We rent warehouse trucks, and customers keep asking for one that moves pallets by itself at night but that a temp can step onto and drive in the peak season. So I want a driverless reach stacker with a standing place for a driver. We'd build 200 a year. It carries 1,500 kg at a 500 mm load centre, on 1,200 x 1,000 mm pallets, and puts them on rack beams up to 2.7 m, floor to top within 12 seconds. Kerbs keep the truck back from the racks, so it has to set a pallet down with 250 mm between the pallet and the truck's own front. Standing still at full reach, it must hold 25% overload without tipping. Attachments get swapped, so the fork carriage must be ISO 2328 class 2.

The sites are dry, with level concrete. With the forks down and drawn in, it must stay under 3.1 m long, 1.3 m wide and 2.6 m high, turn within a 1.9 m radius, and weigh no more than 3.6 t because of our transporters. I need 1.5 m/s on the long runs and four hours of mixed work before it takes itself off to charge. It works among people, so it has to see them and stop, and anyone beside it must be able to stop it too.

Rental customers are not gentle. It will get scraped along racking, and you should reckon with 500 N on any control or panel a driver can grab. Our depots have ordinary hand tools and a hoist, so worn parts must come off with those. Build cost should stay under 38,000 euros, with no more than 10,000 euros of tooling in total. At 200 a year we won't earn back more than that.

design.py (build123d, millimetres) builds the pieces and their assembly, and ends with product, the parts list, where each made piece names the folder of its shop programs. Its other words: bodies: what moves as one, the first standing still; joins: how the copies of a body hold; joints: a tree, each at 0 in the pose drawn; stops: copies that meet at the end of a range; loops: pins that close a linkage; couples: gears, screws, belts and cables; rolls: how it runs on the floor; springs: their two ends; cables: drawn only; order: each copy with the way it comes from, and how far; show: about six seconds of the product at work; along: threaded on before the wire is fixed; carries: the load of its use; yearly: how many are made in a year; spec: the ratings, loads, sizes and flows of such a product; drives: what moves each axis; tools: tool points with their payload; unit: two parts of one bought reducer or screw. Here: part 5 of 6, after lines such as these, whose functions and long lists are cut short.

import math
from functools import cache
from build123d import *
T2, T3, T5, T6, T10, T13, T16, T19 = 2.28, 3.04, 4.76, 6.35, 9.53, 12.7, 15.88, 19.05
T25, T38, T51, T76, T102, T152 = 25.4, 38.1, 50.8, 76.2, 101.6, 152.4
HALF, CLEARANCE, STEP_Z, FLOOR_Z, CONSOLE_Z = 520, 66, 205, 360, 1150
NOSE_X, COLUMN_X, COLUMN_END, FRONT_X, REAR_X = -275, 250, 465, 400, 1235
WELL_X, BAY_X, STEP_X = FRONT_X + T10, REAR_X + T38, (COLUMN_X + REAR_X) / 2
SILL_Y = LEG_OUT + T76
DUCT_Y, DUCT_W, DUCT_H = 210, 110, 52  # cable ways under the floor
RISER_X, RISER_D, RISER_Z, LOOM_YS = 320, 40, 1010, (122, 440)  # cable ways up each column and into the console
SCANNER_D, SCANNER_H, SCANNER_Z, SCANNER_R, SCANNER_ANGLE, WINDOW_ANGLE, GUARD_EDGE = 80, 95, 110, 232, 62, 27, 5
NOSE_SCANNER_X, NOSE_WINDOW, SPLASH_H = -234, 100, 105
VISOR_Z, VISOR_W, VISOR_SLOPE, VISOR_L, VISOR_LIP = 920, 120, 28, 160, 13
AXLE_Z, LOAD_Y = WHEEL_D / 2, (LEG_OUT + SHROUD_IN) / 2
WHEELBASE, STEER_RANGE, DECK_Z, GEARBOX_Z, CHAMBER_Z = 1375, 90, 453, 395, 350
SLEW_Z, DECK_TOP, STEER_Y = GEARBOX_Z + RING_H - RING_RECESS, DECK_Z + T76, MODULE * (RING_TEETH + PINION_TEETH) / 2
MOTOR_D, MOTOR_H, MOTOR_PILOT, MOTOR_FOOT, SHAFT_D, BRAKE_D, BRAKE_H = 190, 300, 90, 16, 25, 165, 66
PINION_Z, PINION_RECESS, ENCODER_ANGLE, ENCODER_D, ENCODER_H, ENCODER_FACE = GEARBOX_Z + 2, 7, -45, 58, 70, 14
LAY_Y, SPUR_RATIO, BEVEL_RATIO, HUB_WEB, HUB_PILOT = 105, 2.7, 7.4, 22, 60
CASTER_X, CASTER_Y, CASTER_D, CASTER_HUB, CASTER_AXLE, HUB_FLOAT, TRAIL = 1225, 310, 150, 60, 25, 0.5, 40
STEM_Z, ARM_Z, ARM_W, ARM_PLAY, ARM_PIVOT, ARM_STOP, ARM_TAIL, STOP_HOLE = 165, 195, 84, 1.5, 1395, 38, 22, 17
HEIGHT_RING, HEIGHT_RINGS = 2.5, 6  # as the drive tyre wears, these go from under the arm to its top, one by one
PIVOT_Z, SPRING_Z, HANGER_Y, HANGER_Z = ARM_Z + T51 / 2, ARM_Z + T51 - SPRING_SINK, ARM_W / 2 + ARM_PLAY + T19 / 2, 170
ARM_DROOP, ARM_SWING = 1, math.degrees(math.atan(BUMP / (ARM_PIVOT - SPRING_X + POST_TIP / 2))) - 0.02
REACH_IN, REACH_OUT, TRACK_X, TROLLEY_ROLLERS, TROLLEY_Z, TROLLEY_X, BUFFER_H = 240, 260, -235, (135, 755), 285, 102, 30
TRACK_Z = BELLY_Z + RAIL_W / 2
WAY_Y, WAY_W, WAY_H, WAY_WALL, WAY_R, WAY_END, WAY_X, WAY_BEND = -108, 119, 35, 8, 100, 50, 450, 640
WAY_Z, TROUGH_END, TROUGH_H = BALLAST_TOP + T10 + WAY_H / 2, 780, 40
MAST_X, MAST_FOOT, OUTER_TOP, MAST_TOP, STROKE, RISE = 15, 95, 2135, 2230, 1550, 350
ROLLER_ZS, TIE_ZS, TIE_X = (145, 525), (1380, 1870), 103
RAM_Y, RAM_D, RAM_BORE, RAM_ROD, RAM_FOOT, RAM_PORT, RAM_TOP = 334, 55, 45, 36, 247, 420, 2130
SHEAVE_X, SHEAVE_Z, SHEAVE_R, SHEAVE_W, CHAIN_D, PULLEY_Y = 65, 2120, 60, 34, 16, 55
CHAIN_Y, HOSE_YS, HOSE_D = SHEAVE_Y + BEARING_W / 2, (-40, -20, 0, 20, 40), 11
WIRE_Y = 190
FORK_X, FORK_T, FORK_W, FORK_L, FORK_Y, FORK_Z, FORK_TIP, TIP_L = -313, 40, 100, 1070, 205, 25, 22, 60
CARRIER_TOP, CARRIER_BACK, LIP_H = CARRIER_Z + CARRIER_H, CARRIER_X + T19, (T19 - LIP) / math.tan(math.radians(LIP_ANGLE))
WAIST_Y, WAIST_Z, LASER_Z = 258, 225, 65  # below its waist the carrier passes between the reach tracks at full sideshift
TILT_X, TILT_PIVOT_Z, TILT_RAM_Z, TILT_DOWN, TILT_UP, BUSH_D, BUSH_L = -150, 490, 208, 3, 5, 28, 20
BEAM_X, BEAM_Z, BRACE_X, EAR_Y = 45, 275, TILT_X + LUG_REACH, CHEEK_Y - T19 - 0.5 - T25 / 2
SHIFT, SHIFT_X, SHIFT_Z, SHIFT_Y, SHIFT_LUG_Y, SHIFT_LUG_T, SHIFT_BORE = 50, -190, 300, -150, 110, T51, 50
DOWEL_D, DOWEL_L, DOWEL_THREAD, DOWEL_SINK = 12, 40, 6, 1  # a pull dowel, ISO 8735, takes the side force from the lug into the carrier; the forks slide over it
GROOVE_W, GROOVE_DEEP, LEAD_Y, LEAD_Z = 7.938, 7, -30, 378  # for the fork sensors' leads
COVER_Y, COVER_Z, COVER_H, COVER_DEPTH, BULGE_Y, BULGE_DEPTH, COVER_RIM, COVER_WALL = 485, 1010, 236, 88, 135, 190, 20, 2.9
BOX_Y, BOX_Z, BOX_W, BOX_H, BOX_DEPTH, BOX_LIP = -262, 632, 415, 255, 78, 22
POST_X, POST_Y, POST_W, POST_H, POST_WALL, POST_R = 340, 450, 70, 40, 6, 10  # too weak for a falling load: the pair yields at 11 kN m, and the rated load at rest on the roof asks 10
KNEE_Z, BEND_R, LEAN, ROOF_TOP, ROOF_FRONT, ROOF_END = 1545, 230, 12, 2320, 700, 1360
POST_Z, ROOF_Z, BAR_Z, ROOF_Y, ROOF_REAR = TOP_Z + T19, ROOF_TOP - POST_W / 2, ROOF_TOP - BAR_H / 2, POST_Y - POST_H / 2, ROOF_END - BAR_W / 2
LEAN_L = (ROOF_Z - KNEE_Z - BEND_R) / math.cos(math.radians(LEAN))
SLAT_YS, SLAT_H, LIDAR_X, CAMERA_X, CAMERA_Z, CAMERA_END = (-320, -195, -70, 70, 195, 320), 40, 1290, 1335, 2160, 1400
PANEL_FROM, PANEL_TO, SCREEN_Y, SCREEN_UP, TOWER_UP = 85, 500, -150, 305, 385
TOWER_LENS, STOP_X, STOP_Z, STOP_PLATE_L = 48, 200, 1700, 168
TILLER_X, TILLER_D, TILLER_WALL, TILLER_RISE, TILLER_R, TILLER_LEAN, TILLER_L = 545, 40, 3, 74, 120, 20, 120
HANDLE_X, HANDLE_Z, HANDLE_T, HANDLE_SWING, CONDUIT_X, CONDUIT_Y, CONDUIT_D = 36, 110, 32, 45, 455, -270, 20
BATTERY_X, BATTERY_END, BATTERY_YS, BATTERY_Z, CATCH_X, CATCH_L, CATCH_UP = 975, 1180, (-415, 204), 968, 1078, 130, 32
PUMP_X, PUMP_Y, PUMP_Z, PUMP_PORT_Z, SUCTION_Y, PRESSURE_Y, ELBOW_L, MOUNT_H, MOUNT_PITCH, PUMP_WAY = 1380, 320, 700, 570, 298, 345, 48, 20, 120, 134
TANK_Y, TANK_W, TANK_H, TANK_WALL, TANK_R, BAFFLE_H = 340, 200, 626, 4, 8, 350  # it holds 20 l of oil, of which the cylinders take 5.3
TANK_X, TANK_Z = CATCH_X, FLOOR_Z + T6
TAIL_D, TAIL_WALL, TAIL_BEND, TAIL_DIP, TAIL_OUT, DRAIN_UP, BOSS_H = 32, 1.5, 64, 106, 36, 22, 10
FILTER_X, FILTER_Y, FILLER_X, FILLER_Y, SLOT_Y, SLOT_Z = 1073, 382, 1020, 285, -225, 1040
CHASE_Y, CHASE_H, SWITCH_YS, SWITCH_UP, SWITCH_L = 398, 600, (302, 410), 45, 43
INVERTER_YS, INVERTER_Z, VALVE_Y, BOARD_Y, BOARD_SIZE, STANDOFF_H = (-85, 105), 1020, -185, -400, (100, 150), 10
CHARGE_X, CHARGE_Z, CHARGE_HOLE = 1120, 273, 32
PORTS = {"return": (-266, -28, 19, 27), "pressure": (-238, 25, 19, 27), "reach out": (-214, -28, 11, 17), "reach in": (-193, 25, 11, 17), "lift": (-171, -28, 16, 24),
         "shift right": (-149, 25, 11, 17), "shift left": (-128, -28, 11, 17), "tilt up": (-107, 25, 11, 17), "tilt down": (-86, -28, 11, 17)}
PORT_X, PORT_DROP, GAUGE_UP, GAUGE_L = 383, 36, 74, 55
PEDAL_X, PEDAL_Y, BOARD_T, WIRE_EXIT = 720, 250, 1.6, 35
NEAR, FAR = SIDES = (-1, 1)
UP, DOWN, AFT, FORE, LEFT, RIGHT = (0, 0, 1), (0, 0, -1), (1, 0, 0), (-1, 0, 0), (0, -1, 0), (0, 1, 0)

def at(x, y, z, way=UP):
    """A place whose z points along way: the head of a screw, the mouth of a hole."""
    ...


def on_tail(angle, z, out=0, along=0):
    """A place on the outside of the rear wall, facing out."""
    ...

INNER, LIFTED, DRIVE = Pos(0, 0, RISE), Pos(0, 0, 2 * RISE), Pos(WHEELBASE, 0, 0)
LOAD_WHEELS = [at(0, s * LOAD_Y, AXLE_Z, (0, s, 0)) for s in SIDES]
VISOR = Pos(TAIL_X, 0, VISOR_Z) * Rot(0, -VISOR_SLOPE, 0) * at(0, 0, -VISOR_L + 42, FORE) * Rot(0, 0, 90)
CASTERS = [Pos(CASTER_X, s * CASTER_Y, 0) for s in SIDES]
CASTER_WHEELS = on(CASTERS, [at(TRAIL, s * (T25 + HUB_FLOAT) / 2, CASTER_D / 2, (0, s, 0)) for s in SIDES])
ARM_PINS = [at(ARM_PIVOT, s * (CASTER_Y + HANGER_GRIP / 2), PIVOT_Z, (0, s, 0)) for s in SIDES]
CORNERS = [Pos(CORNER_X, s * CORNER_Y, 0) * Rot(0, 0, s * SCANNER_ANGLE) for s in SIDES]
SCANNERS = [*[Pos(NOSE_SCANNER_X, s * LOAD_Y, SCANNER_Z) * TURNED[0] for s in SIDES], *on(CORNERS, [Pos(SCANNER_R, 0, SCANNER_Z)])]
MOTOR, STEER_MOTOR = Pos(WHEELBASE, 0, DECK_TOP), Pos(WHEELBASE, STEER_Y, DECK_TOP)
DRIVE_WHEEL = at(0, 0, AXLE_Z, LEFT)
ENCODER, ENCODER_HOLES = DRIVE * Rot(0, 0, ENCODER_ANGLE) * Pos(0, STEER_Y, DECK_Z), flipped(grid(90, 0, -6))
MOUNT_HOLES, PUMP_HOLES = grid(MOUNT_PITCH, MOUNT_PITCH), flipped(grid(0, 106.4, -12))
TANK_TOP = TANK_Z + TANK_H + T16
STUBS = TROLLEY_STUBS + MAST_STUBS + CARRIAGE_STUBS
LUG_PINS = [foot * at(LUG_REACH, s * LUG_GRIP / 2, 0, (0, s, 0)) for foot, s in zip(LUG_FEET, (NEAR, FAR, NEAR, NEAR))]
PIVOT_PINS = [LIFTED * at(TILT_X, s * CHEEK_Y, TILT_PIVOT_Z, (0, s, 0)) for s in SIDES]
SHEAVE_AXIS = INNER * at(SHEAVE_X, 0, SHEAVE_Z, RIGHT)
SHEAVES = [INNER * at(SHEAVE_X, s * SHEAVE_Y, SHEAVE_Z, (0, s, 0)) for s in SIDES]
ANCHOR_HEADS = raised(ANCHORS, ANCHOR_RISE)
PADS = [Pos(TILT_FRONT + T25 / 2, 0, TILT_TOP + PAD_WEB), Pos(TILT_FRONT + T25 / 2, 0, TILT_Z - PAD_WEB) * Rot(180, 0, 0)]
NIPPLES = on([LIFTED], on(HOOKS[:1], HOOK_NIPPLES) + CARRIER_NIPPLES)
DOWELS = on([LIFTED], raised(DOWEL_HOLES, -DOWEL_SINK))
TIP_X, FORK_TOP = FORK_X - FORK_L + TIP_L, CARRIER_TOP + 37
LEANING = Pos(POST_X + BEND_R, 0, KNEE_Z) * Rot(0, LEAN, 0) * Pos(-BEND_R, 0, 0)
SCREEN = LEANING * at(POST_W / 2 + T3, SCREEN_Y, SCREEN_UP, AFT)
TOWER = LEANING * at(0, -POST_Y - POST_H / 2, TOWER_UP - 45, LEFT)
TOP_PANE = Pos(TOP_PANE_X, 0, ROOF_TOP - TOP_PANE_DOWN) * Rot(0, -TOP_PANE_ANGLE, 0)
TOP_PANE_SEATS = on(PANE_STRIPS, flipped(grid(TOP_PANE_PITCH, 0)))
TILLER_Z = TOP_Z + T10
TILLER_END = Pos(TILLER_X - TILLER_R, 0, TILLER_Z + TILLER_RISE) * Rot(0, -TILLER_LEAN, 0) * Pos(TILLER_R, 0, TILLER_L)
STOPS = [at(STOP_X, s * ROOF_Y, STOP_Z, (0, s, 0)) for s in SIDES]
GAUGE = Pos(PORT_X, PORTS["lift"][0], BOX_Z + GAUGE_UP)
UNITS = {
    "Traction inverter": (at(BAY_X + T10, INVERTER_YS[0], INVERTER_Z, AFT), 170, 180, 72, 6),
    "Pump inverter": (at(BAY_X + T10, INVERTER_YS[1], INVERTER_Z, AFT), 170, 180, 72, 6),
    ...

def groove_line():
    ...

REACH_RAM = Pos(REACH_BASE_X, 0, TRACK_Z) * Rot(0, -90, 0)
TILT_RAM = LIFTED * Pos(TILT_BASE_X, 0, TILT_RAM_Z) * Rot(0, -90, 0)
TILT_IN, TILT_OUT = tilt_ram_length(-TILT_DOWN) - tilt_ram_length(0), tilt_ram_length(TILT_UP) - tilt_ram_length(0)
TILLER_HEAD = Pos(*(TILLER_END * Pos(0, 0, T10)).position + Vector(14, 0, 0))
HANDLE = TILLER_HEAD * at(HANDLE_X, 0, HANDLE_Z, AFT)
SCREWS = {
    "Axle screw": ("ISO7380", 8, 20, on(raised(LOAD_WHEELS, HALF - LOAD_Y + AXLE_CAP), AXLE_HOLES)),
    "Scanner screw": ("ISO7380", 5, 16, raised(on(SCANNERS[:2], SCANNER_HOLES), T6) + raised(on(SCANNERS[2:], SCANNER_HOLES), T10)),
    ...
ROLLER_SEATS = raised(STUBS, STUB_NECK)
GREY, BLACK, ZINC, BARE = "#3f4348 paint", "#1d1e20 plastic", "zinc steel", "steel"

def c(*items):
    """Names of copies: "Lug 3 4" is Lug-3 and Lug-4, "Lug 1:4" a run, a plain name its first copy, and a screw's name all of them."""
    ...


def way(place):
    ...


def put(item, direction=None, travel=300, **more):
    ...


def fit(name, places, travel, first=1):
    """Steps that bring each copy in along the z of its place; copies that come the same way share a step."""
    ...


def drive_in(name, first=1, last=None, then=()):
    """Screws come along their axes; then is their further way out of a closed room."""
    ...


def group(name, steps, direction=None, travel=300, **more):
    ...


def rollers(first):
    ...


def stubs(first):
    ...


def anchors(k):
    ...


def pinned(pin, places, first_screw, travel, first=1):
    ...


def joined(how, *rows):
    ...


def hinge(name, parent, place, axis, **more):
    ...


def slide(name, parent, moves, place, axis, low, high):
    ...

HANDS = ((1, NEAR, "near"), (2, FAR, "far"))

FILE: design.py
BODIES = {
    "frame": c("Leg plate 1 2"),
    "steering": c("Gearbox case", "Ring gear", "Slewing outer ring", "Ring screw"),
    "drive wheel": c("Gearbox output", "Drive hub", "Drive tyre", "Wheel bolt"),
    "layshaft": c("Gearbox layshaft"),
    "traction rotor": c("Traction rotor", "Gearbox input", "Brake disc"),
    "steering pinion": c("Steering output", "Pinion", "Pinion key", "Pinion washer", "Pinion screw"),
    "steering encoder": c("Encoder gear"),
    "tiller handle": c("Tiller handle"),
    "trolley": c("Trolley side 1 2", "Trolley beam", "Trough", "Chain end 2", "Chain end screw 3 4", "Lug 3 4", "Lug pin 2", "Pin screw 4", *stubs(1),
                 "Outer rail 1 2", "Mast tie 1 2", "Cylinder foot 1 2", "Lift barrel 1 2", "Barrel screw", "Hose clamp 1 2", "Clamp screw",
                 "Cylinder strap 1:4", "Strap screw", "Chain anchor 1 2", "Large nut 1 2 7 8", "Wire sensor 2", "Wire sensor screw 3 4"),
    "inner mast": c("Inner rail 1 2", "Inner tie", "Mast head", "Head skirt", "Sheave lug 1 2", "Lug screw", "Sheave axle", "Axle set screw", "Spacer 3 4", "Sheave inner ring 1 2",
                    "Roller circlip 13 14", *stubs(5), "Lift rod 1 2", "Rod screw"),
    "hose pulley": c("Hose pulley"),
    "carriage": c("Carriage side 1 2", "Carriage beam 1 2", "Chain shelf", "Lug 5 6 9 10", "Lug pin 3 5 6", "Pin screw 5 7 8", *stubs(9),
                  "Chain anchor 3 4", "Large nut 3 4 9 10"),
    "reach barrel": c("Reach barrel"),
    "reach rod": c("Reach rod"),
    "tilt barrel": c("Tilt barrel"),
    "tilt rod": c("Tilt rod"),
    "tilt frame": c("Tilt plate", "Tilt ear 1 2", "Tilt bush 1 2", "Lug 7 8", "Lug pin 4", "Pin screw 6", "Slide pad 1 2", "Pad screw", "Shift barrel", "Shift foot screw"),
    # Each fork unlatches and slides by hand to the inner notch; both are drawn latched, as one body with the carrier
    "forks": c("Carrier", "Carrier hook 1 2", "Shift lug", "Shift dowel", "Shift lug screw", "Shift rod", "Rod sleeve 1 2", "Shift rod screw", "Backrest", "Backrest screw", "Fork 1 2", "Fork latch 1 2",
               "Fork tip sensor 1 2", "Tip screw", "Laser plate", "Laser plate screw", "Pallet laser", "Laser screw", "Grease nipple 1:6"),
    **{f"roller {k}": c(f"Roller {k}") for k in range(1, 13)},
}
JOINTS = [
    hinge("steering", "frame", DRIVE * Pos(0, 0, SLEW_Z), UP, range=[-STEER_RANGE, STEER_RANGE]),
    hinge("traction", "steering", DRIVE * DRIVE_WHEEL, RIGHT, moves="drive wheel"),
    hinge("layshaft", "steering", DRIVE * Pos(0, LAY_Y, CHAMBER_Z), UP),
    hinge("traction rotor", "frame", MOTOR, UP),
    hinge("steering pinion", "frame", STEER_MOTOR, UP),
    hinge("steering encoder", "frame", ENCODER, UP),
    hinge("tiller handle", "frame", HANDLE, AFT, range=[-HANDLE_SWING, HANDLE_SWING], holds_by="hand"),
    slide("reach", "frame", "trolley", Pos(MAST_X, 0, TRACK_Z), FORE, -REACH_IN, REACH_OUT),
    hinge("reach barrel", "frame", REACH_RAM, RIGHT),
    slide("reach rod", "reach barrel", "reach rod", REACH_RAM * Pos(0, 0, 600), FORE, -REACH_IN, REACH_OUT),
    slide("lift", "trolley", "inner mast", Pos(MAST_X, 0, RAM_TOP), UP, -RISE, STROKE - RISE),
    slide("carriage", "inner mast", "carriage", LIFTED * Pos(MAST_X, 0, BEAM_Z), UP, -RISE, STROKE - RISE),
    hinge("tilt", "carriage", LIFTED * Pos(TILT_X, 0, TILT_PIVOT_Z), RIGHT, moves="tilt frame", range=[-TILT_DOWN, TILT_UP]),
    hinge("tilt barrel", "carriage", TILT_RAM, RIGHT),
    slide("tilt rod", "tilt barrel", "tilt rod", TILT_RAM * Pos(0, 0, 80), FORE, TILT_IN, TILT_OUT),
    slide("sideshift", "tilt frame", "forks", LIFTED * PADS[0], RIGHT, -SHIFT, SHIFT),
    hinge("hose pulley", "inner mast", SHEAVE_AXIS, RIGHT),
    *[hinge(f"roller {k + 1}", ("trolley", "inner mast", "carriage")[k // 4], seat, RIGHT) for k, seat in enumerate(ROLLER_SEATS)],
]
JOINS = [
    *joined("weld", ("Cross member", "Leg plate 1 2, Belly plate, Lug 1 2"), ("Belly plate", "Leg plate 1 2"), ("Rear bulkhead", "Leg plate 1 2, Deck, Corner weight 1:4"), ("Deck", "Caster hanger 1:4"),
            ("Front bulkhead", "Leg plate 1 2, Column 1 2, Console top"), ("Console top", "Leg plate 1 2, Column 1 2"), ("Hood", "Corner shelf 1 2, Scanner guard 1 2, Hood tab 1:3"),
            ("Near post", "Guard foot 1, Roof bar 1 2, Button plate 1, Pane strip 1"), ("Far post", "Guard foot 2, Roof bar 1 2, Button plate 2, Pane strip 2"), ("Roof bar 1 2", "Slat 1:6"), ("Slat 3 4", "Lidar plate, Camera hood"),
            ("Tiller arm", "Tiller flange 1 2"), ("Tank shell", "Tank base, Tank top, Suction tail, Drain boss"), ("Tank base", "Baffle"),
            ("Trolley beam", "Trolley side 1 2, Lug 3 4, Trough"), ("Outer rail 1 2", "Mast tie 1 2"),
            ("Inner rail 1 2", "Inner tie, Mast head"), ("Mast head", "Head skirt"),
            ("Carriage side 1 2", "Carriage beam 1 2, Chain shelf"), ("Carriage beam 1", "Chain shelf, Lug 5 6"), ("Carriage beam 2", "Lug 9 10"),
            ("Tilt plate", "Tilt ear 1 2, Lug 7 8"), ("Carrier", "Carrier hook 1 2")),
    *joined("press", ("Drive hub", "Drive tyre"), ("Steering output", "Pinion"), ("Near post", "Tube plug 1"), ("Far post", "Tube plug 2"), ("Shift lug", "Shift dowel")),
    *joined("glue", ("Floor", "Mat")),
    *[[f"Roller stub-{k}", f"Roller circlip-{k}", "snap"] for k in range(1, 13)],
    *joined("snap", ("Sheave axle", "Roller circlip 13 14"), ("Near post", "Grommet 1 2"), ("Far post", "Grommet 3, Roof grommet")),
]
for k, side, hand in HANDS:
    two = f"{2 * k - 1} {2 * k}"
    BODIES |= {
        f"{hand} load wheel": c(f"Load hub {k}", f"Load tyre {k}", f"Bearing outer ring {two}"),
        f"{hand} caster arm": c(f"Caster arm {k}", f"Stem outer ring {two}"),
        f"{hand} caster": c(f"Caster stem {k}", f"Caster foot {k}", f"Caster axle {k}", f"Stem inner ring {two}", f"Stem circlip {k}", f"Caster bearings {two}", f"Caster circlip {two}",
                            f"Height ring {HEIGHT_RINGS * (k - 1) + 1}:{HEIGHT_RINGS * k}", f"Stem shim {k}"),
        **{f"caster wheel {n}": c(f"Caster centre {n}", f"Caster tread {n}") for n in (2 * k - 1, 2 * k)},
        f"{hand} sheave": c(f"Sheave {k}", f"Sheave outer ring {k}", f"Sheave circlip {k}"),
    }
    JOINTS += [
        hinge(f"{hand} load wheel", "frame", LOAD_WHEELS[k - 1], RIGHT),
        hinge(f"{hand} caster arm", "frame", Pos(ARM_PIVOT, side * CASTER_Y, PIVOT_Z), RIGHT, range=[-ARM_DROOP, ARM_SWING]),
        hinge(f"{hand} caster", f"{hand} caster arm", CASTERS[k - 1] * Pos(0, 0, ARM_Z), UP),
        *[hinge(f"caster wheel {n}", f"{hand} caster", CASTER_WHEELS[n - 1], RIGHT) for n in (2 * k - 1, 2 * k)],
        hinge(f"{hand} sheave", "inner mast", SHEAVES[k - 1], RIGHT),
    ]
    JOINS += [
        *joined("weld", (f"Leg plate {k}", f"Reach track {k}, Step weight {k}, Fender {k}, Nose shelf {k}, Step {k}, Column {k}"), (f"Shroud side {k}", f"Fender {k}, Nose shelf {k}, Step {k}"),
                (f"Column {k}", f"Step {k}"), (f"Caster stem {k}", f"Caster foot {k}"), (f"Trolley side {k}", f"Roller stub {two}, Outer rail {k}"), (f"Outer rail {k}", f"Cylinder foot {k}"),
                (f"Inner rail {k}", f"Roller stub {2 * k + 3} {2 * k + 4}"), (f"Carriage side {k}", f"Roller stub {2 * k + 7} {2 * k + 8}")),
        *joined("press", (f"Load hub {k}", f"Load tyre {k}, Bearing outer ring {two}"), (f"Caster arm {k}", f"Stem outer ring {two}"),
                (f"Sheave {k}", f"Sheave outer ring {k}"), (f"Tilt ear {k}", f"Tilt bush {k}")),
        *joined("snap", (f"Sheave {k}", f"Sheave circlip {k}"), (f"Caster stem {k}", f"Stem circlip {k}"), (f"Caster axle {k}", f"Caster circlip {two}")),
    ]


def frame_steps():
    steps = [put("Belly plate"), put("Cross member", UP), put("Lug 1 2", AFT)]
    for k, side, _ in HANDS:
        out = (0, side, 0)
        steps += [put(f"Leg plate {k}", out), put(f"Reach track {k}", FORE, 1300), put(f"Step weight {k}", out), put(f"Step {k}", out),
                  put(f"Nose shelf {k}", out), put(f"Fender {k}", out), put(f"Shroud side {k}", out)]
    steps += [put("Front bulkhead", UP), put("Column 1", LEFT), put("Column 2", RIGHT), put("Console top", UP)]
    return steps + group("drive bay", [put("Rear bulkhead"), put("Deck", AFT), put("Caster hanger 1 4", DOWN), put("Caster hanger 2 3", DOWN),
                                       put("Corner weight 1 2", AFT), put("Corner weight 3 4", AFT)], AFT)


def wheel_steps(k, side, hand):
    out, inward, a, b = (0, side, 0), (0, -side, 0), 2 * k - 1, 2 * k
    stem = [put(f"Caster foot {k}"), put(f"Caster stem {k}", UP), *[put(f"Height ring {HEIGHT_RINGS * (k - 1) + n + 1}", UP, 90) for n in range(HEIGHT_RINGS)]]
    caster = [put(f"Caster arm {k}"), put(f"Stem outer ring {b}, Stem inner ring {b}", UP, 40), put(f"Stem outer ring {a}, Stem inner ring {a}", DOWN, 40),
              *group(f"{hand} stem", stem, DOWN, 80), put(f"Stem shim {k}", UP, 40), put(f"Stem circlip {k}", UP, 40), put(f"Caster axle {k}", out, 170)]
    for n, direction in ((a, LEFT), (b, RIGHT)):
        caster += [put(f"Caster bearings {n}, Caster centre {n}, Caster tread {n}", direction, 80), put(f"Caster circlip {n}", direction, 12)]
    return [
        *group(f"{hand} wheel", [put(f"Load hub {k}"), put(f"Load tyre {k}", out, 130), put(f"Bearing inner ring {a}, Bearing outer ring {a}", inward, 50), put(f"Distance sleeve {k}", out, 100),
                                 put(f"Bearing inner ring {b}, Bearing outer ring {b}", out, 50), put(f"Spacer {k}", inward, 30), put(f"Wheel shim {k}", inward, 30)], DOWN, 400),
        put(f"Load axle {k}", out, 170), *drive_in("Axle screw", 3 * k - 2, 3 * k), put(f"Safety scanner {k}", FORE, 120), *drive_in("Scanner screw", a, b),
        put(f"Spring post {k}", DOWN, 400), *drive_in("Spring post screw", k, k), put(f"Caster spring {k}", DOWN, 300),
        *group(f"{hand} caster set", caster, DOWN, 300), *pinned("Arm pin", ARM_PINS[k - 1:k], k, 145, k), *drive_in("Arm stop", k, k), put(f"Arm stop nut {k}", inward, 30),
    ]


def drive_steps():
    return [
        *group("steering gear", [put("Steering motor, Steering output")], UP, 400), *drive_in("Steering screw"),
        put("Pinion key", AFT, 20), put("Pinion", DOWN, 60), put("Pinion washer", DOWN, 20), *drive_in("Pinion screw"),
        put("Steering encoder, Encoder gear", DOWN, 120), *drive_in("Encoder screw"),
        *group("drive unit", [put("Gearbox case, Gearbox input, Gearbox layshaft, Gearbox output"), put("Ring gear", UP, 40), put("Slewing outer ring, Slewing inner ring", UP, 40),
                              *drive_in("Ring screw"), put("Slewing seat", UP, 40), *group("drive wheel set", [put("Drive hub"), put("Drive tyre", LEFT, 160)], LEFT, 200),
                              *drive_in("Wheel bolt")], DOWN, 500),
        *drive_in("Slew screw"), put("Traction stator, Traction rotor", UP, 700), *drive_in("Motor screw"), put("Brake body, Brake disc", UP, 400), *drive_in("Brake screw"),
        *group("power unit", [put("Pump motor"), put("Gear pump", DOWN, 20), *drive_in("Pump screw"),
                              *group("pump seat", [put("Pump bracket"), put("Pump mount 1:4", UP, 40)], DOWN), *[put(f"Mount nut {k + 1}", path=[[0, 0, 14], list(8 * hole.position)]) for k, hole in enumerate(MOUNT_HOLES)]], AFT),
        *drive_in("Bracket screw"),
        put("Wide counterweight 1", UP, 700), put("Wide counterweight 2", UP, 700), put("Counterweight", UP, 700), *drive_in("Weight rod"), put("Large nut 5 6", UP, 30),
        put("Heat plate", UP), put("Traction inverter, Pump inverter, Steering controller, Contactor", AFT), *drive_in("Inverter screw"), put("Battery plug", FORE), *drive_in("Unit screw", 1, 8),
    ]


def mast_steps():
    outer = [put("Outer rail 1"), put("Mast tie 1 2", UP, 800), put("Outer rail 2", UP, 2100), put("Cylinder foot 1", LEFT), put("Cylinder foot 2", RIGHT),
             *group("trolley frame", [put("Trolley beam"), put("Lug 3 4, Trough", AFT), put("Trolley side 1", LEFT), put("Trolley side 2", RIGHT), *fit("Roller stub", STUBS[:4], 30)], AFT),
             *rollers(1), *anchors(1), *anchors(2), put("Wire sensor 2", AFT, 100), *drive_in("Wire sensor screw", 3, 4),
             put("Hose clamp 1 2", AFT), *drive_in("Clamp screw", then=[[100, 0, 0]]), put("Chain end 2", UP, 60), *drive_in("Chain end screw", 3)]
    inner = [put("Inner tie"), put("Inner rail 1 2", FORE), *fit("Roller stub", STUBS[4:8], 30, 5),
             *group("head", [put("Mast head"), put("Head skirt", DOWN)], UP)]
    sheaves = [put("Sheave axle"), put("Hose pulley", LEFT, 200), put("Sheave lug 1", LEFT, 100), put("Sheave lug 2", RIGHT, 100), *drive_in("Axle set screw")]
    for k, side, hand in HANDS:
        out = (0, side, 0)
        sheave = [put(f"Sheave {k}"), put(f"Sheave inner ring {k}, Sheave outer ring {k}", out, 40), put(f"Sheave circlip {k}", out, 20)]
        sheaves += [put(f"Spacer {2 + k}", out, 60), *group(f"{hand} sheave set", sheave, out, 50), put(f"Roller circlip {12 + k}", out, 20)]
    carriage = [put("Carriage beam 1"), put("Lug 5 6", FORE), put("Chain shelf", UP), put("Carriage side 1", LEFT), put("Carriage beam 2", FORE), put("Lug 9 10", FORE), put("Carriage side 2", RIGHT),
                *fit("Roller stub", STUBS[8:], 30, 9), *rollers(9), put("Tilt barrel, Tilt rod", FORE), *pinned("Lug pin", LUG_PINS[2:3], 5, 85, 3),
                *anchors(3), *anchors(4)]
    inner += [*group("sheave block", sheaves, FORE), *drive_in("Lug screw"), *rollers(5), *group("carriage set", carriage, DOWN, 1000)]
    return [*outer, put("Lift barrel 1 2, Lift rod 1 2", FORE), *drive_in("Barrel screw"), put("Cylinder strap 1:4", FORE, 60), *drive_in("Strap screw"),
            *group("inner mast set", inner, UP, 1800), *drive_in("Rod screw")]


def fork_steps():
    return [
        *group("tilt set", [put("Tilt plate"), put("Tilt ear 1 2", AFT), put("Lug 7 8", AFT), put("Tilt bush 1 2", RIGHT, 40), put("Slide pad 1", UP, 40),
                            put("Slide pad 2", DOWN, 40), *drive_in("Pad screw"), put("Shift barrel, Shift rod", AFT), *drive_in("Shift foot screw")], FORE),
        *pinned("Lug pin", PIVOT_PINS, 7, 85, 5), *pinned("Lug pin", LUG_PINS[3:], 6, 85, 4),
        *group("shift lug set", [put("Shift lug"), put("Rod sleeve 1", LEFT, 30), put("Rod sleeve 2", RIGHT, 30)], FORE, 120), *drive_in("Shift rod screw"),
        *group("carrier set", [put("Carrier"), put("Carrier hook 1 2", AFT)], LEFT, 600),
        *fit("Shift dowel", DOWELS, DOWEL_L + 5), *drive_in("Shift lug screw"), *fit("Grease nipple", NIPPLES, 20),
        put("Laser plate", FORE), *drive_in("Laser plate screw"), put("Pallet laser", FORE), *drive_in("Laser screw"), put("Fork 1", LEFT, 200), put("Fork 2", RIGHT, 200), put("Fork latch 1 2", UP, 60),
        put("Fork tip sensor 1 2", FORE, 60), *drive_in("Tip screw"), put("Backrest", FORE, 1200), *drive_in("Backrest screw"),
    ]


DOOR = [[220, 0, 0], [0, -1100, 0]]


def body_steps():
    guard = [put("Roof bar 1"), put("Slat 1:6", AFT), put("Roof bar 2", AFT), put("Lidar plate", UP), put("Camera hood", DOWN), put("Near post", LEFT), put("Far post", RIGHT),
             put("Guard foot 1 2", DOWN), put("Button plate 1 2", FORE), put("Pane strip 1", RIGHT), put("Pane strip 2", LEFT)]
    tank = [put("Tank shell"), put("Suction tail", path=[[-45, 0, 0], [0, 0, 650]]), put("Drain boss", RIGHT, 20), *group("tank floor", [put("Tank base"), put("Baffle", UP)], DOWN, 400),
            put("Tank top", UP), put("Drain plug", RIGHT, 20), put("Filler cap", UP, 300), put("Return filter", UP, 540), *drive_in("Filter screw")]
    outward = [at(0, 0, 0, tuple(Plane(corner).x_dir)) for corner in CORNERS]
    hood = [put("Hood"), *fit("Corner shelf", outward, 100), *fit("Scanner guard", outward, 100), put("Hood tab 1:3", FORE, 400)]
    return [
        put("Valve block, Computer, Safety controller, Fuse box, Ethernet switch, Converter, Sounder", path=DOOR), *drive_in("Unit screw", 9, 12, DOOR), *drive_in("Console unit screw", 1, 14, DOOR),
        put("Pressure sensor", UP, 20), put("Charging contacts", RIGHT, 100), *drive_in("Unit screw", 13),
        put("Standoff 1:6", path=DOOR), put("Driver board", path=DOOR), *drive_in("Board screw", then=DOOR),
        put("Floor", path=[[0, 0, 5], *DOOR]), put("Battery shelf", LEFT, 1100), *drive_in("Floor screw", then=[[0, 0, 20], DOOR[1]]), put("Mat", path=[[0, 0, 5], *DOOR]),
        put("Pedal", UP, 60), *drive_in("Console unit screw", 15),
        *group("console set", [put("Console cover"), put("Key switch", AFT, 60), put("Console stop, Console stop button", AFT, 60), put("Switch nut 1 2", FORE, 60)], path=DOOR),
        put("Valve cover", path=DOOR), *drive_in("Cover screw", then=DOOR), put("Chase cover 1", LEFT), put("Chase cover 2", RIGHT),
        *drive_in("Chase screw", 1, 3, [[0, -300, 0]]), *drive_in("Chase screw", 4, 6, [[0, 300, 0]]), *group("tank", tank, UP, 900), *drive_in("Tank screw"),
        put("Battery", LEFT, 1000), put("Battery catch 1", LEFT, 100), put("Battery catch 2", UP, 100), *drive_in("Catch screw"),
        *group("tiller", [put("Tiller arm"), put("Tiller flange 1", DOWN), put("Tiller flange 2", way(TILLER_END)), put("Tiller head, Tiller handle", way(TILLER_END)),
                          *[step for k in range(4) for step in drive_in("Tiller screw", 5 + k, 5 + k, [list(4 * (SCREWS["Tiller screw"][3][4 + k].position - TILLER_END.position))])]], UP),
        *drive_in("Tiller screw", 1, 4), *group("guard", guard, UP), *drive_in("Guard screw"),
        put("Grommet 1 2", RIGHT, 20), put("Grommet 3", LEFT, 20), put("Roof grommet", path=[[0, 10, 0], [60, 0, 0]]), put("Tube plug 1 2", AFT, 20),
        put("Stop box 1, Stop button 1", LEFT), put("Stop box 2, Stop button 2", RIGHT), *drive_in("Stop screw"),
        *group("pane set", [put("Pane"), put("Pane spacer 1:4", FORE, 20)], path=[[0, 0, 0.5], [6, 0, 0], [0, -1000, 0]]), put("Pane washer 1:4", AFT, 20), *drive_in("Pane screw"),
        *group("top pane set", [put("Top pane"), put("Pane washer 5:8", way(TOP_PANE), 20)], way(TOP_PANE_SEATS[0]), 150),
        put("Pane washer 9:12", way(TOP_PANE_SEATS[0]), 20), *drive_in("Top pane screw"),
        *group("panel set", [put("Panel"), put("Screen, Screen glass", way(SCREEN)), *drive_in("Screen screw")], AFT, 80), *drive_in("Panel screw"),
        put("Signal tower, Green lens, Amber lens, Red lens", LEFT), *drive_in("Lamp screw"), put("Lidar", UP), *drive_in("Lidar screw"),
        put("Navigation camera", AFT), *drive_in("Camera screw"),
        *group("hood set", hood, AFT, 500), put("Hood washer 1:3", UP, 800), *drive_in("Hood screw", then=[[0, 0, 800]]), put("Lid", UP), *drive_in("Lid screw"),
        *fit("Safety scanner", outward, 100, 3), *drive_in("Scanner screw", 5),
        *group("visor set", [put("Visor"), put("Rear camera", way(VISOR), 60), *drive_in("Rear camera screw")], AFT), *drive_in("Visor screw"),
        put("Near bumper", LEFT), put("Far bumper", RIGHT), put("Rear bumper", AFT), *drive_in("Bumper screw"),
    ]

ORDER = [
    *frame_steps(), put("Near sill", LEFT), put("Far sill", RIGHT), *drive_in("Sill screw"), put("Reach buffer 1 2", FORE, 30),
    *[put(f"Narrow ballast {k}, Ballast {k}", path=[[0, 0, 400], [40, 0, 0], DOOR[1]]) for k in (1, 2)], *drive_in("Ballast bolt", then=[[0, 0, 100], DOOR[1]]),
    put("Chain bracket", path=[[0, 0, 200], *DOOR]), *drive_in("Chain bracket screw"), put("Chain end 1", path=[[0, 0, 200], *DOOR]), *drive_in("Chain end screw", 1, 2),
    put("Wire sensor 1", UP), *drive_in("Wire sensor screw", 1, 2),
    put("Reach barrel, Reach rod", path=[[0, 0, 130], [-1300, 0, 0]]), *pinned("Lug pin", LUG_PINS[:1], 3, 85),
    *[step for hand in HANDS for step in wheel_steps(*hand)], *drive_steps(),
    *group("mast", mast_steps(), FORE, 1100), *pinned("Lug pin", LUG_PINS[1:2], 4, 85, 2), put("End stop 1 2", FORE, 100), *drive_in("End stop screw"),
    *fork_steps(), *body_steps(),
]


def route(body, radius, corners):
    """Points and directions along straight runs and round bends; a corner's fourth number is its own radius."""
    points = [Vector(*tuple(corner)[:3]) for corner in corners]
    ways = [(b - a).normalized() for a, b in zip(points, points[1:])]
    marks = [(points[0], ways[0])]
    for corner, point, before, after in zip(corners[1:], points[1:], ways, ways[1:]):
        bend, half = (*corner, radius)[3], math.radians(before.get_angle(after) / 2)
        lead = bend * math.tan(half)
        marks += [(point - before * lead, before), (point + after * lead, after)]
        if half > 0.4:
            marks.insert(-1, (point + (after - before).normalized() * (bend / math.cos(half) - bend), (before + after).normalized()))
    marks.append((points[-1], ways[-1]))
    kept = [mark for mark, last in zip(marks, [None, *marks]) if not last or (mark[0] - last[0]).length > 1]
    return [[body, [round(v, 2) for v in point], [round(v, 4) for v in heading]] for point, heading in kept]


def cable(d, *items, finish="black rubber"):
    """Corners on the frame; a body's name starts the next run, and the cable hangs free between runs."""
    runs = [("frame", [])]
    for item in items:
        runs.append((item, [])) if isinstance(item, str) else runs[-1][1].append(item)
    return {"d": d, "finish": finish, "through": [mark for body, corners in runs if corners for mark in route(body, 3.25 * d, corners)]}


# Cable ways
CHASE_X, HOSE_X, UNDER_Z, RISE_X, STUD_X, STUD_Z, PLUG_X, PLUG_Z = 1221, 1197, 315, 383, 1358.5, INVERTER_Z - 60, 1360.5, INVERTER_Z + 50
BACK_RUN, FRONT_RUN, OVER_Z, ORANGE = SHEAVE_X + SHEAVE_R, SHEAVE_X - SHEAVE_R, SHEAVE_Z + RISE + SHEAVE_R, "orange rubber"
LIFT_PORT, LINK_Z, BLOCK_X, SAFETY, SWITCH = MAST_X + RAM_D / 2, TIE_ZS[0] - 12, BAY_X + UNITS["Contactor"][3], "Safety controller", "Ethernet switch"
LANES = {"lift": -149, "shift right": -132, "shift left": -118, "tilt up": -104, "tilt down": -90, "sensor bus": -76, "lift sensor": -64}  # in the energy chain


def socket(name, k):
    """From the looms in the console to a unit's k-th socket; it has sixteen on top and sixteen underneath."""
    place, width, height, _, _ = UNITS[name]
    side, column = 1 if k < 16 else -1, k % 16 // 4
    x, y = WELL_X + 22 + 8 * (k % 4), place.position.Y + width / 5 * (column - 1.5)
    return [(x, y, COVER_Z + side * (84 + 7 * column)), (x, y, place.position.Z + side * height / 2)]


def link(d, one, k, other, n):
    """A lead between two units in the console."""
    (x, y, loom), end = socket(other, n)
    start = socket(one, k)[1]
    return cable(d, start, (*start[:2], loom), (x, y, loom), end)


def into_console(y, z, name, k):
    """From a hole in the front bulkhead to a socket."""
    x, _, loom = socket(name, k)[0]
    return [(x, y, z), (x, y, loom), *socket(name, k)]


def in_loom(n):
    """Where the n-th of twelve leads lies in the loom to the drive bay."""
    return 8 * (n // 3) - 12, 8 * (n % 3) - 8


def in_duct(x, n):
    a, b = in_loom(n)
    return x, DUCT_Y + 2 * a, UNDER_Z - b


def from_duct(n, name, k):
    """Along the far duct under the floor and up the front bulkhead."""
    a, b = in_loom(n)
    x, y, z = RISE_X - b, LOOM_YS[0] + a, RISER_Z + b
    return [in_duct(x, n), (x, DUCT_Y + 2 * a, 700), (x, y, 900), (x, y, z), *into_console(y, z, name, k)]


def from_bay(n, bay_x, name, k):
    """Through the rear bulkhead and down the chase behind the battery."""
    a, b = in_loom(n)
    x, y, z = CHASE_X + b, SLOT_Y + 13 - b, SLOT_Z - 30 + 2 * a
    return [(bay_x, y, z), (x, y, z), (x, DUCT_Y + 2 * a, z), in_duct(x, n), *from_duct(n, name, k)]


def up_the_column(side, a, b, z, name, k):
    x, y, top = RISER_X + a, side * (LOOM_YS[1] + 3) + b, RISER_Z - 5 - a / 2
    return [(x, y, z), (x, y, top), *into_console(y, top, name, k)]


def down_the_post(side, a, b, name, k):
    x, y, z = POST_X + a, side * POST_Y + b, RISER_Z + 9 + a / 2
    return [(x, y, KNEE_Z + BEND_R * math.tan(math.radians(LEAN / 2)), BEND_R), (x, y, z), *into_console(y - side * 6, z, name, k)]


def on_post(x, y, z):
    return tuple((LEANING * Pos(x, y, z)).position)


def from_roof(a, y, name, k):
    knee = LEAN_L + (BEND_R - a) * math.tan(math.radians(45 - LEAN / 2))
    return [(ROOF_REAR, y, BAR_Z - a), (ROOF_REAR, POST_Y, BAR_Z - a), (ROOF_REAR - 150, POST_Y, ROOF_Z - a), (*on_post(a, POST_Y, knee), BEND_R - a), *down_the_post(FAR, a, 3, name, k)]


def from_switch(k):
    return WELL_X + COVER_DEPTH - SWITCH_L, SWITCH_YS[k], COVER_Z + SWITCH_UP


def port(name):
    """Down from the nut of a valve port."""
    y, up, _, _ = PORTS[name]
    return [(PORT_X, y, BOX_Z + up - PORT_DROP), (PORT_X, y, 540)]


def across_the_reach(name, y, x=PORT_X):
    """Through the energy chain, forward in the trough, and up the trolley's beam to y."""
    lane, low = LANES[name], WAY_Z - 2 * WAY_R
    return [(x, lane, 400), (x, lane, WAY_Z), (WAY_BEND, lane, WAY_Z), "trolley", (WAY_BEND, lane, low), (BACK_RUN + 5, lane, low), (BACK_RUN + 5, lane, 190), (BACK_RUN + 5, y, 340)]


def over_pulley(y):
    return ["inner mast", (BACK_RUN, y, OVER_Z - SHEAVE_R), (BACK_RUN, y, OVER_Z, SHEAVE_R), (FRONT_RUN, y, OVER_Z, SHEAVE_R), (FRONT_RUN, y, OVER_Z - SHEAVE_R)]


def up_the_mast(name, y, x=PORT_X):
    return [*across_the_reach(name, y, x), (BACK_RUN, y, 450), (BACK_RUN, y, TIE_ZS[1] + T51), *over_pulley(y), "carriage", (FRONT_RUN, y, 1260)]


def to_mast(a, name, k, y):
    """From a socket through the near hole in the front bulkhead, and down its front at y."""
    hole = a - LOOM_YS[0]
    return [*into_console(hole, RISER_Z, name, k)[::-1], (PORT_X + 5, hole, RISER_Z), (PORT_X + 5, hole, 950), (PORT_X + 5, y, 780), (PORT_X + 5, y, 520)]


def fork_lead(side):
    y, shank = side * FORK_Y + FORK_W / 2 - GROOVE_DEEP / 2, FORK_X + FORK_T / 2
    top = SHIFT_Z + 2 * RISE
    entry = [(y + 30, 896), (y, 860)] if side == NEAR else [(100, 896), (100, top), (y + 16, top), (y + 16, top - 40), (y, top - 80)]
    return cable(4, "forks", (shank, side * 30, LASER_TOP), (shank, side * 30, 896), *[(shank, *p) for p in entry], *[(x, y, z + 2 * RISE) for x, z in groove_line()[-2:0:-1]],
                 (TIP_X, y, groove_line()[0][1] + 2 * RISE))


# 48 V: lithium battery, 280 Ah > 50 mm2 leads > battery plug > contactor block; the negative returns by the traction inverter's stud.
#   Before the contactor: 20 A fuse > converter. Behind it: 250 A fuse > pump inverter; 160 A fuse > traction inverter; 40 A fuse > steering controller.
#   The precharge resistor fills the inverters before the contactor closes. Lifting the rated load draws 160 A, travel 100 A, steering 15 A and the converter 11 A;
#   the inverters hold the sum under the plug's 320 A. The charging contacts feed the battery's own fused input, and are dead until the truck has docked.
# 24 V: converter, 20 A, turned on by the key > fuse box: 6 A computer; 2 A its sensor bus; 3 A safety controller; 15 A its outputs; 4 A Ethernet switch.
#   Safety controller and Ethernet switch limit the current of each lead that they supply.
# Traction motor (350 A peak in its phases) and its encoder: traction inverter, by three 35 mm2 leads and a signal lead. Pump motor (400 A peak): pump inverter, likewise.
# Steering motor (30 A peak) and its encoder: steering controller, one hybrid cable. CAN: computer > traction inverter > pump inverter, steering controller, battery.
# Safety controller, inputs, each by a lead of its own: three stop buttons, pedal, mode switch, three bumpers, four scanners, the traction motor's safety encoder,
#   the steering encoder, both draw-wire sensors and the lift's pressure sensor.
# Safety controller, outputs, likewise: contactor coil, brake, safe torque off of the three motor controllers, the driver board's 24 V and commands, signal tower, sounder.
#   A stop opens two force-guided relays in series, which are read back: contactor, brake and all valve coils drop, the lowering valve's too, without the computer.
#   The rated load needs 116 bar. Above 105% of that it stops lift and reach; if the pressure falls below that of the empty carriage, a chain is slack, and it stops lowering.
#   It picks the scanners' fields by speed and steering angle, and holds the truck to 0.3 m/s unless the mast is in, the forks are low and the drive end leads.
# Sensor bus (CAN and 24 V from the computer): pallet laser, fork tip sensors and cylinder sensors. Lidar, cameras and screen: Ethernet switch, with their power in the same lead.
# Hoses and leads are drawn without their clips, plugs and ties, and the energy chain by its two side bands
LASER_TOP, BATTERY_TOP_X = LASER_Z + 25 + 2 * RISE, 1120
CHAINS = [
    *[cable(CHAIN_D, "trolley", *[(ANCHOR_HEADS[k] * Pos(0, 0, z)).position for z in (28, 48)], *over_pulley(s * CHAIN_Y),
            "carriage", *[(ANCHOR_HEADS[2 + k] * Pos(0, 0, z)).position for z in (48, 28)], finish="blackened steel") for k, s in enumerate(SIDES)],
    *[cable(WAY_WALL, (WAY_X + WAY_END, y, WAY_Z), (WAY_BEND, y, WAY_Z), "trolley", (WAY_BEND, y, WAY_Z - 2 * WAY_R), (WAY_X + WAY_END + 10, y, WAY_Z - 2 * WAY_R), finish=BLACK)
      for y in (WAY_Y + s * (WAY_W - WAY_WALL) / 2 for s in SIDES)],
]
HOSES = [
    cable(42, (TANK_X + TANK_W / 2 + TAIL_OUT, SUCTION_Y, PUMP_PORT_Z), (PUMP_X - ELBOW_L, SUCTION_Y, PUMP_PORT_Z)),
    cable(19, (PUMP_X - ELBOW_L, PRESSURE_Y, PUMP_PORT_Z), (HOSE_X, PRESSURE_Y, PUMP_PORT_Z), (HOSE_X, PRESSURE_Y, 445), (HOSE_X, 100, 445), (1212, -228, 445), (1212, -228, UNDER_Z),
          (PORT_X, PORTS["pressure"][0], UNDER_Z), *port("pressure")[::-1]),
    cable(19, (FILTER_X, FILTER_Y, TANK_TOP + 56), (FILTER_X, FILTER_Y, TANK_TOP + 118), (HOSE_X, FILTER_Y, TANK_TOP + 118), (HOSE_X, FILTER_Y, 700), (HOSE_X, 100, 700), (1212, -252, 700),
          (1212, -252, UNDER_Z), (1000, -252, UNDER_Z), (PORT_X, PORTS["return"][0], UNDER_Z), *port("return")[::-1]),
    cable(HOSE_D, *port("reach out"), (PORT_X, PORTS["reach out"][0], UNDER_Z), (1037, -205, UNDER_Z), (1037, 0, UNDER_Z), (1037, 0, 186)),
    cable(HOSE_D, *port("reach in"), (PORT_X, PORTS["reach in"][0], UNDER_Z), (960, -188, UNDER_Z), (960, 0, UNDER_Z), (510, 0, UNDER_Z), (510, 0, 186)),
    cable(16, *port("lift"), *across_the_reach("lift", -62), (113, -62, 420), (113, -62, 1180), (150, -62, 1300), (150, -62, LINK_Z)),  # to a tee in the next
    cable(14, "trolley", *[p for s in SIDES for p in [(LIFT_PORT, s * RAM_Y, RAM_PORT), (115, s * (RAM_Y - 12), RAM_PORT), (115, s * (RAM_Y - 12), LINK_Z), (150, s * 200, LINK_Z)][::-s]]),
    *[cable(HOSE_D, *port(name), *up_the_mast(name, y), *rest) for name, y, rest in (
        ("shift right", HOSE_YS[0], [(FRONT_RUN, HOSE_YS[0], 1040), (-100, -124, 1000), (SHIFT_X + 38, -124, 1000)]), ("shift left", HOSE_YS[1], [(FRONT_RUN, HOSE_YS[1], 1000), (SHIFT_X + 38, -8, 1000)]),
        ("tilt up", HOSE_YS[2], [(FRONT_RUN, 0, 1120), (-38, 0, 1020), (-38, 0, 954)]), ("tilt down", HOSE_YS[3], [(FRONT_RUN, HOSE_YS[3], 1130), (-100, 3, 1030), (-100, 3, 954)]))],
]
POWER = [
    *[cable(14, (BATTERY_TOP_X, y, BATTERY_Z), (BATTERY_TOP_X, y, 1050), (REAR_X - 40, y, 1050)) for y in (-400, -375)],  # battery to plug
    *[cable(12, (CHARGE_X + s * 7, SILL_Y, CHARGE_Z), (CHARGE_X + s * 7, y, CHARGE_Z), (CHASE_X, y, CHARGE_Z), (CHASE_X, y, 760), (HOSE_X, y, 880), (HOSE_X, y, 1020), (1110, y, 1020), (1110, y, BATTERY_Z))
      for s, y in zip(SIDES, (135, 150))],  # charging
    cable(14, (1215, -335, 1072), (1215, -245, 1072), (1400, -245, 1072), (1400, -340, 1072), (BLOCK_X, -340, 1072), finish=ORANGE),  # plug to contactor
    cable(14, (1215, -335, 1052), (1215, -245, 1052), (1430, -245, 1052), (1430, -115, STUD_Z + 25), (STUD_X, -115, STUD_Z)),  # negative
    cable(14, (BLOCK_X, -365, 1092), (1430, -365, 1092), (1430, -145, 1092), (1430, -145, STUD_Z), (STUD_X, -145, STUD_Z), finish=ORANGE),  # to the traction inverter
    cable(14, (BLOCK_X, -390, 1092), (1435, -390, 1112), (1460, 45, 1112), (1460, 45, STUD_Z), (STUD_X, 45, STUD_Z), finish=ORANGE),  # to the pump inverter
    cable(14, (STUD_X, -115, STUD_Z), (1445, -115, STUD_Z - 25), (1445, 75, STUD_Z - 25), (STUD_X, 75, STUD_Z)),  # its negative
    *[cable(12, (STUD_X, y - 55, STUD_Z), (1480, y - 55, STUD_Z), (1480, y, 800), (1480, y, DECK_TOP + MOTOR_H - 85), finish=ORANGE) for y in (-30, 0, 30)],  # traction motor
    *[cable(12, (STUD_X, y, STUD_Z), (x, y, STUD_Z), (x, PUMP_Y - 100, STUD_Z), finish=ORANGE) for x, y in ((1400, 165), (1416, 135), (1432, 105))],  # pump motor
    cable(9, (BLOCK_X, -415, 1056), (1385, -415, 1056), (1385, -262, 1015), (1385, -262, 910), (1318, -262, 910)),  # to the steering controller
    cable(7, (STUD_X, -115, STUD_Z), (1385, -120, STUD_Z + 45), (1372, -280, 1035), (1372, -440, 1075), (BLOCK_X, -440, 1075)),  # negative for converter and steering
    cable(10, (1318, -235, 885), (1500, -235, 885), (1515, 0, 885), (1500, STEER_Y, 885), (1500, STEER_Y, 740), (WHEELBASE + 46, STEER_Y, 740)),  # steering motor
    cable(9, (BLOCK_X, -365, 1054), (1400, -365, 1054), *from_bay(4, 1400, "Converter", 7)),
    link(8, "Converter", 20, "Fuse box", 20), link(7, "Fuse box", 27, "Computer", 27), link(8, "Fuse box", 17, SAFETY, 17), link(6, "Fuse box", 26, SWITCH, 18),
]
SAFETY_LEADS = [
    cable(7, (BLOCK_X, -320, 1052), (1372, -320, 1052), *from_bay(8, 1372, SAFETY, 0)),  # contactor coil and mirror contact
    cable(6, (1400, -40, DECK_TOP + MOTOR_H + BRAKE_H), (1400, -40, 1018), *from_bay(7, 1400, SAFETY, 1)),  # brake
    cable(6, (PLUG_X, -108, PLUG_Z - 6), (1385, -108, PLUG_Z - 6), *from_bay(9, 1385, SAFETY, 2)),  # traction inverter's safe torque off
    cable(6, (PLUG_X, 82, PLUG_Z - 6), (1412, 82, PLUG_Z - 6), *from_bay(10, 1412, SAFETY, 3)),  # pump inverter's
    cable(6, (1318, -212, 910), (1350, -212, 910), *from_bay(1, 1350, SAFETY, 4)),  # steering controller's
    cable(6, (1478, -45, 720), (1478, -80, 720), (1478, -80, 860), (1470, -204, 900), *from_bay(3, 1470, SAFETY, 5)),  # travel speed
    cable(6, *[(ENCODER * Pos(0, 0, z)).position for z in (ENCODER_H, 170)], (1535, 40, 720), (1535, -80, 860), (1510, -220, 930), *from_bay(2, 1510, SAFETY, 6)),  # steering angle
    cable(6, (1012, 135, UNDER_Z + 8), in_duct(1012, 0), *from_duct(0, SAFETY, 7)),  # reach
    cable(7, *to_mast(10, SAFETY, 25, -50), *across_the_reach("lift sensor", 58, PORT_X + 5), (BACK_RUN, CHAIN_Y, 450), (BACK_RUN, CHAIN_Y, 1481), (BACK_RUN, WIRE_Y - 50, 1481)),  # lift height
    cable(5, (GAUGE * Pos(0, 0, GAUGE_L)).position, (PORT_X, GAUGE.position.Y, 820), (PORT_X, -132, 940), (PORT_X, -132, RISER_Z), *into_console(-132, RISER_Z, SAFETY, 24)),  # lift pressure
    cable(6, (PEDAL_X, PEDAL_Y, FLOOR_Z), (PEDAL_X, PEDAL_Y, UNDER_Z - 8), in_duct(PEDAL_X - 100, 11), *from_duct(11, SAFETY, 8)),  # pedal
    cable(5, from_switch(1), (WELL_X + 22, *from_switch(1)[1:]), (WELL_X + 22, SWITCH_YS[1], socket(SAFETY, 12)[0][2]), *socket(SAFETY, 12)),  # console stop button
    *[cable(6, place.position, (STOP_X, s * (ROOF_Y - 30), STOP_Z), on_post(0, s * (ROOF_Y - 30), 35), on_post(0, s * POST_Y, 35), *down_the_post(s, 0, -s * 4, SAFETY, k))
      for s, place, k in zip(SIDES, STOPS, (19, 9))],  # outer stop buttons
    cable(CONDUIT_D, (TILLER_HEAD * Pos(-25, -70, 120)).position, (CONDUIT_X, -200, 1500), (CONDUIT_X, CONDUIT_Y, 1330), (CONDUIT_X, CONDUIT_Y, COVER_Z + 55)),  # mode switch, in its conduit
    *[cable(6, (NOSE_SCANNER_X, s * LOAD_Y, SCANNER_Z + SCANNER_H), (NOSE_SCANNER_X, s * LOAD_Y, 310), (-155, s * LOAD_Y, 385), (55, s * LOAD_Y, 385), (232, s * LOAD_Y, 295),
            (232, s * LOAD_Y, 165), *up_the_column(s, -9, 0, 165, SAFETY, k)) for s, k in zip(SIDES, (20, 10))],  # front scanners
    *[cable(6, *[(place * Pos(x, 0, 25)).position for x in (-SCANNER_D / 2, -75)], (1290, s * 485, 135), (450, s * 485, 135), *up_the_column(s, 9, 0, 135, SAFETY, k))
      for s, place, k in zip(SIDES, SCANNERS[2:], (21, 11))],  # rear scanners
    *[cable(6, (STEP_X, s * HALF, 89), (STEP_X, s * 475, 89), (450, s * 475, 89), *up_the_column(s, 0, s * -8, 89, SAFETY, k)) for s, k in zip(SIDES, (22, 13))],  # side bumpers
    cable(6, *[on_tail(14, 89, out).position for out in (0, -45)], (1440, 400, 82), (1330, 490, 82), (450, 490, 110), *up_the_column(FAR, 0, 8, 110, SAFETY, 14)),  # rear bumper
    *[cable(d, *into_console(y, RISER_Z + 2, SAFETY, k)[::-1], (x, y, RISER_Z + 2), (x, y, BOX_Z + 105), *rest) for d, k, x, y, rest in (
        (8, 28, 375, -430, [(432, -430, BOX_Z + 105), (428, -424, BOX_Z + 72)]),  # the driver board's 24 V, through the stop relays
        (5, 29, 366, -437, [(428, -437, BOX_Z + 105), (428, -457, BOX_Z + 80), (428, -457, BOX_Z + 50), (427, -447, BOX_Z + 35)]),  # its commands
        (5, 30, 366, -423, [(446, -423, BOX_Z + 105), (440, -457, BOX_Z + 70), (440, -457, BOX_Z - 20), (427, -447, BOX_Z - 35)]))],
    *[cable(8, (WELL_X + 22, BOARD_Y + 45, z), (WELL_X + 22, VALVE_Y - 115, z)) for z in (BOX_Z - 30, BOX_Z + 30)],  # valve coils
    cable(5, TOWER.position, on_post(-4, -POST_Y + 2, TOWER_UP - 45), *down_the_post(NEAR, -4, -3, SAFETY, 23)),  # signal tower
    cable(5, (WELL_X + 22, 360, COVER_Z - 35), (WELL_X + 22, 360, socket(SAFETY, 16)[0][2]), *socket(SAFETY, 16)),  # sounder
]
SIGNALS = [
    cable(6, (1478, 45, 720), (1478, 70, 720), (1490, 70, 1090), (1405, -65, PLUG_Z + 8), (PLUG_X, -65, PLUG_Z + 8)),  # traction encoder
    cable(6, (PUMP_X, PUMP_Y, 1080), (PUMP_X, PUMP_Y, 1115), (1400, 120, PLUG_Z + 5), (PLUG_X, 120, PLUG_Z + 5)),  # pump encoder
    cable(6, (PLUG_X, -108, PLUG_Z + 8), (1398, -108, PLUG_Z + 8), *from_bay(6, 1398, "Computer", 12)),  # CAN from the computer
    cable(6, (PLUG_X, 95, PLUG_Z - 5), (1385, 95, PLUG_Z - 5), (1385, -65, PLUG_Z - 5), (PLUG_X, -65, PLUG_Z - 5)),  # to the pump inverter
    cable(6, (PLUG_X, -88, PLUG_Z - 6), (1420, -88, PLUG_Z - 6), (1420, -200, 1000), (1400, -212, 890), (1318, -212, 890)),  # to the steering controller
    cable(6, (PLUG_X, -88, PLUG_Z + 8), (1385, -88, PLUG_Z + 8), (1385, -220, 1098), (BATTERY_TOP_X, -220, 1098), (BATTERY_TOP_X, -220, BATTERY_Z)),  # to the battery
    cable(8, (TILLER_END * Pos(0, 0, T10)).position, (TILLER_X, 0, TILLER_Z + TILLER_RISE + TILLER_R * math.tan(math.radians(TILLER_LEAN / 2)), TILLER_R), (TILLER_X, 0, 1030), (WELL_X + 75, 0, 1030)),
    cable(8, *to_mast(0, "Computer", 6, -62), *up_the_mast("sensor bus", HOSE_YS[4], PORT_X + 5), (FRONT_RUN, HOSE_YS[4], 1078), (-90, HOSE_YS[4], 1078),
          "forks", (CARRIER_BACK, LEAD_Y, LEAD_Z + 2 * RISE), (-288, LEAD_Y, LEAD_Z + 2 * RISE), (-288, -10, 950), (-288, -10, LASER_TOP)),  # sensor bus to the pallet laser
    *[fork_lead(side) for side in SIDES],
    cable(5, "carriage", (-60, HOSE_YS[4], 1078), (-60, 62, 1040), (-60, 62, 908), (-60, 37.5, 908)),  # tilt sensor, from a tee in the sensor bus
    cable(5, "carriage", (-90, HOSE_YS[4], 1078), (-130, -60, 1070), (-175, -60, 1070), (-175, -60, 1026)),  # sideshift sensor, likewise
    cable(5, from_switch(0), (WELL_X + 22, *from_switch(0)[1:]), (WELL_X + 22, 280, from_switch(0)[2])),  # key to converter
    link(6, SAFETY, 31, "Computer", 31), link(6, SWITCH, 30, "Computer", 30),
    cable(6, (VISOR * Pos(-35, -20, 19)).position, (1591, 20, VISOR_Z - 60), (1545, 19, VISOR_Z - 60), (1535, 0, 1002), *from_bay(5, 1505, SWITCH, 24)),  # rear camera
    cable(5, SCREEN.position, on_post(0, SCREEN_Y, SCREEN_UP), on_post(0, -400, SCREEN_UP - 60), on_post(4, -POST_Y - 2, SCREEN_UP - 60), *down_the_post(NEAR, 4, -3, SWITCH, 12)),
    cable(5, (LIDAR_X, 3, ROOF_TOP + T6), (LIDAR_X, 3, BAR_Z + 4), *from_roof(-4, 3, SWITCH, 21)),
    cable(5, (1305, -3, CAMERA_Z + T3 + 96), (1305, -3, BAR_Z - 4), *from_roof(4, -3, SWITCH, 22)),
]
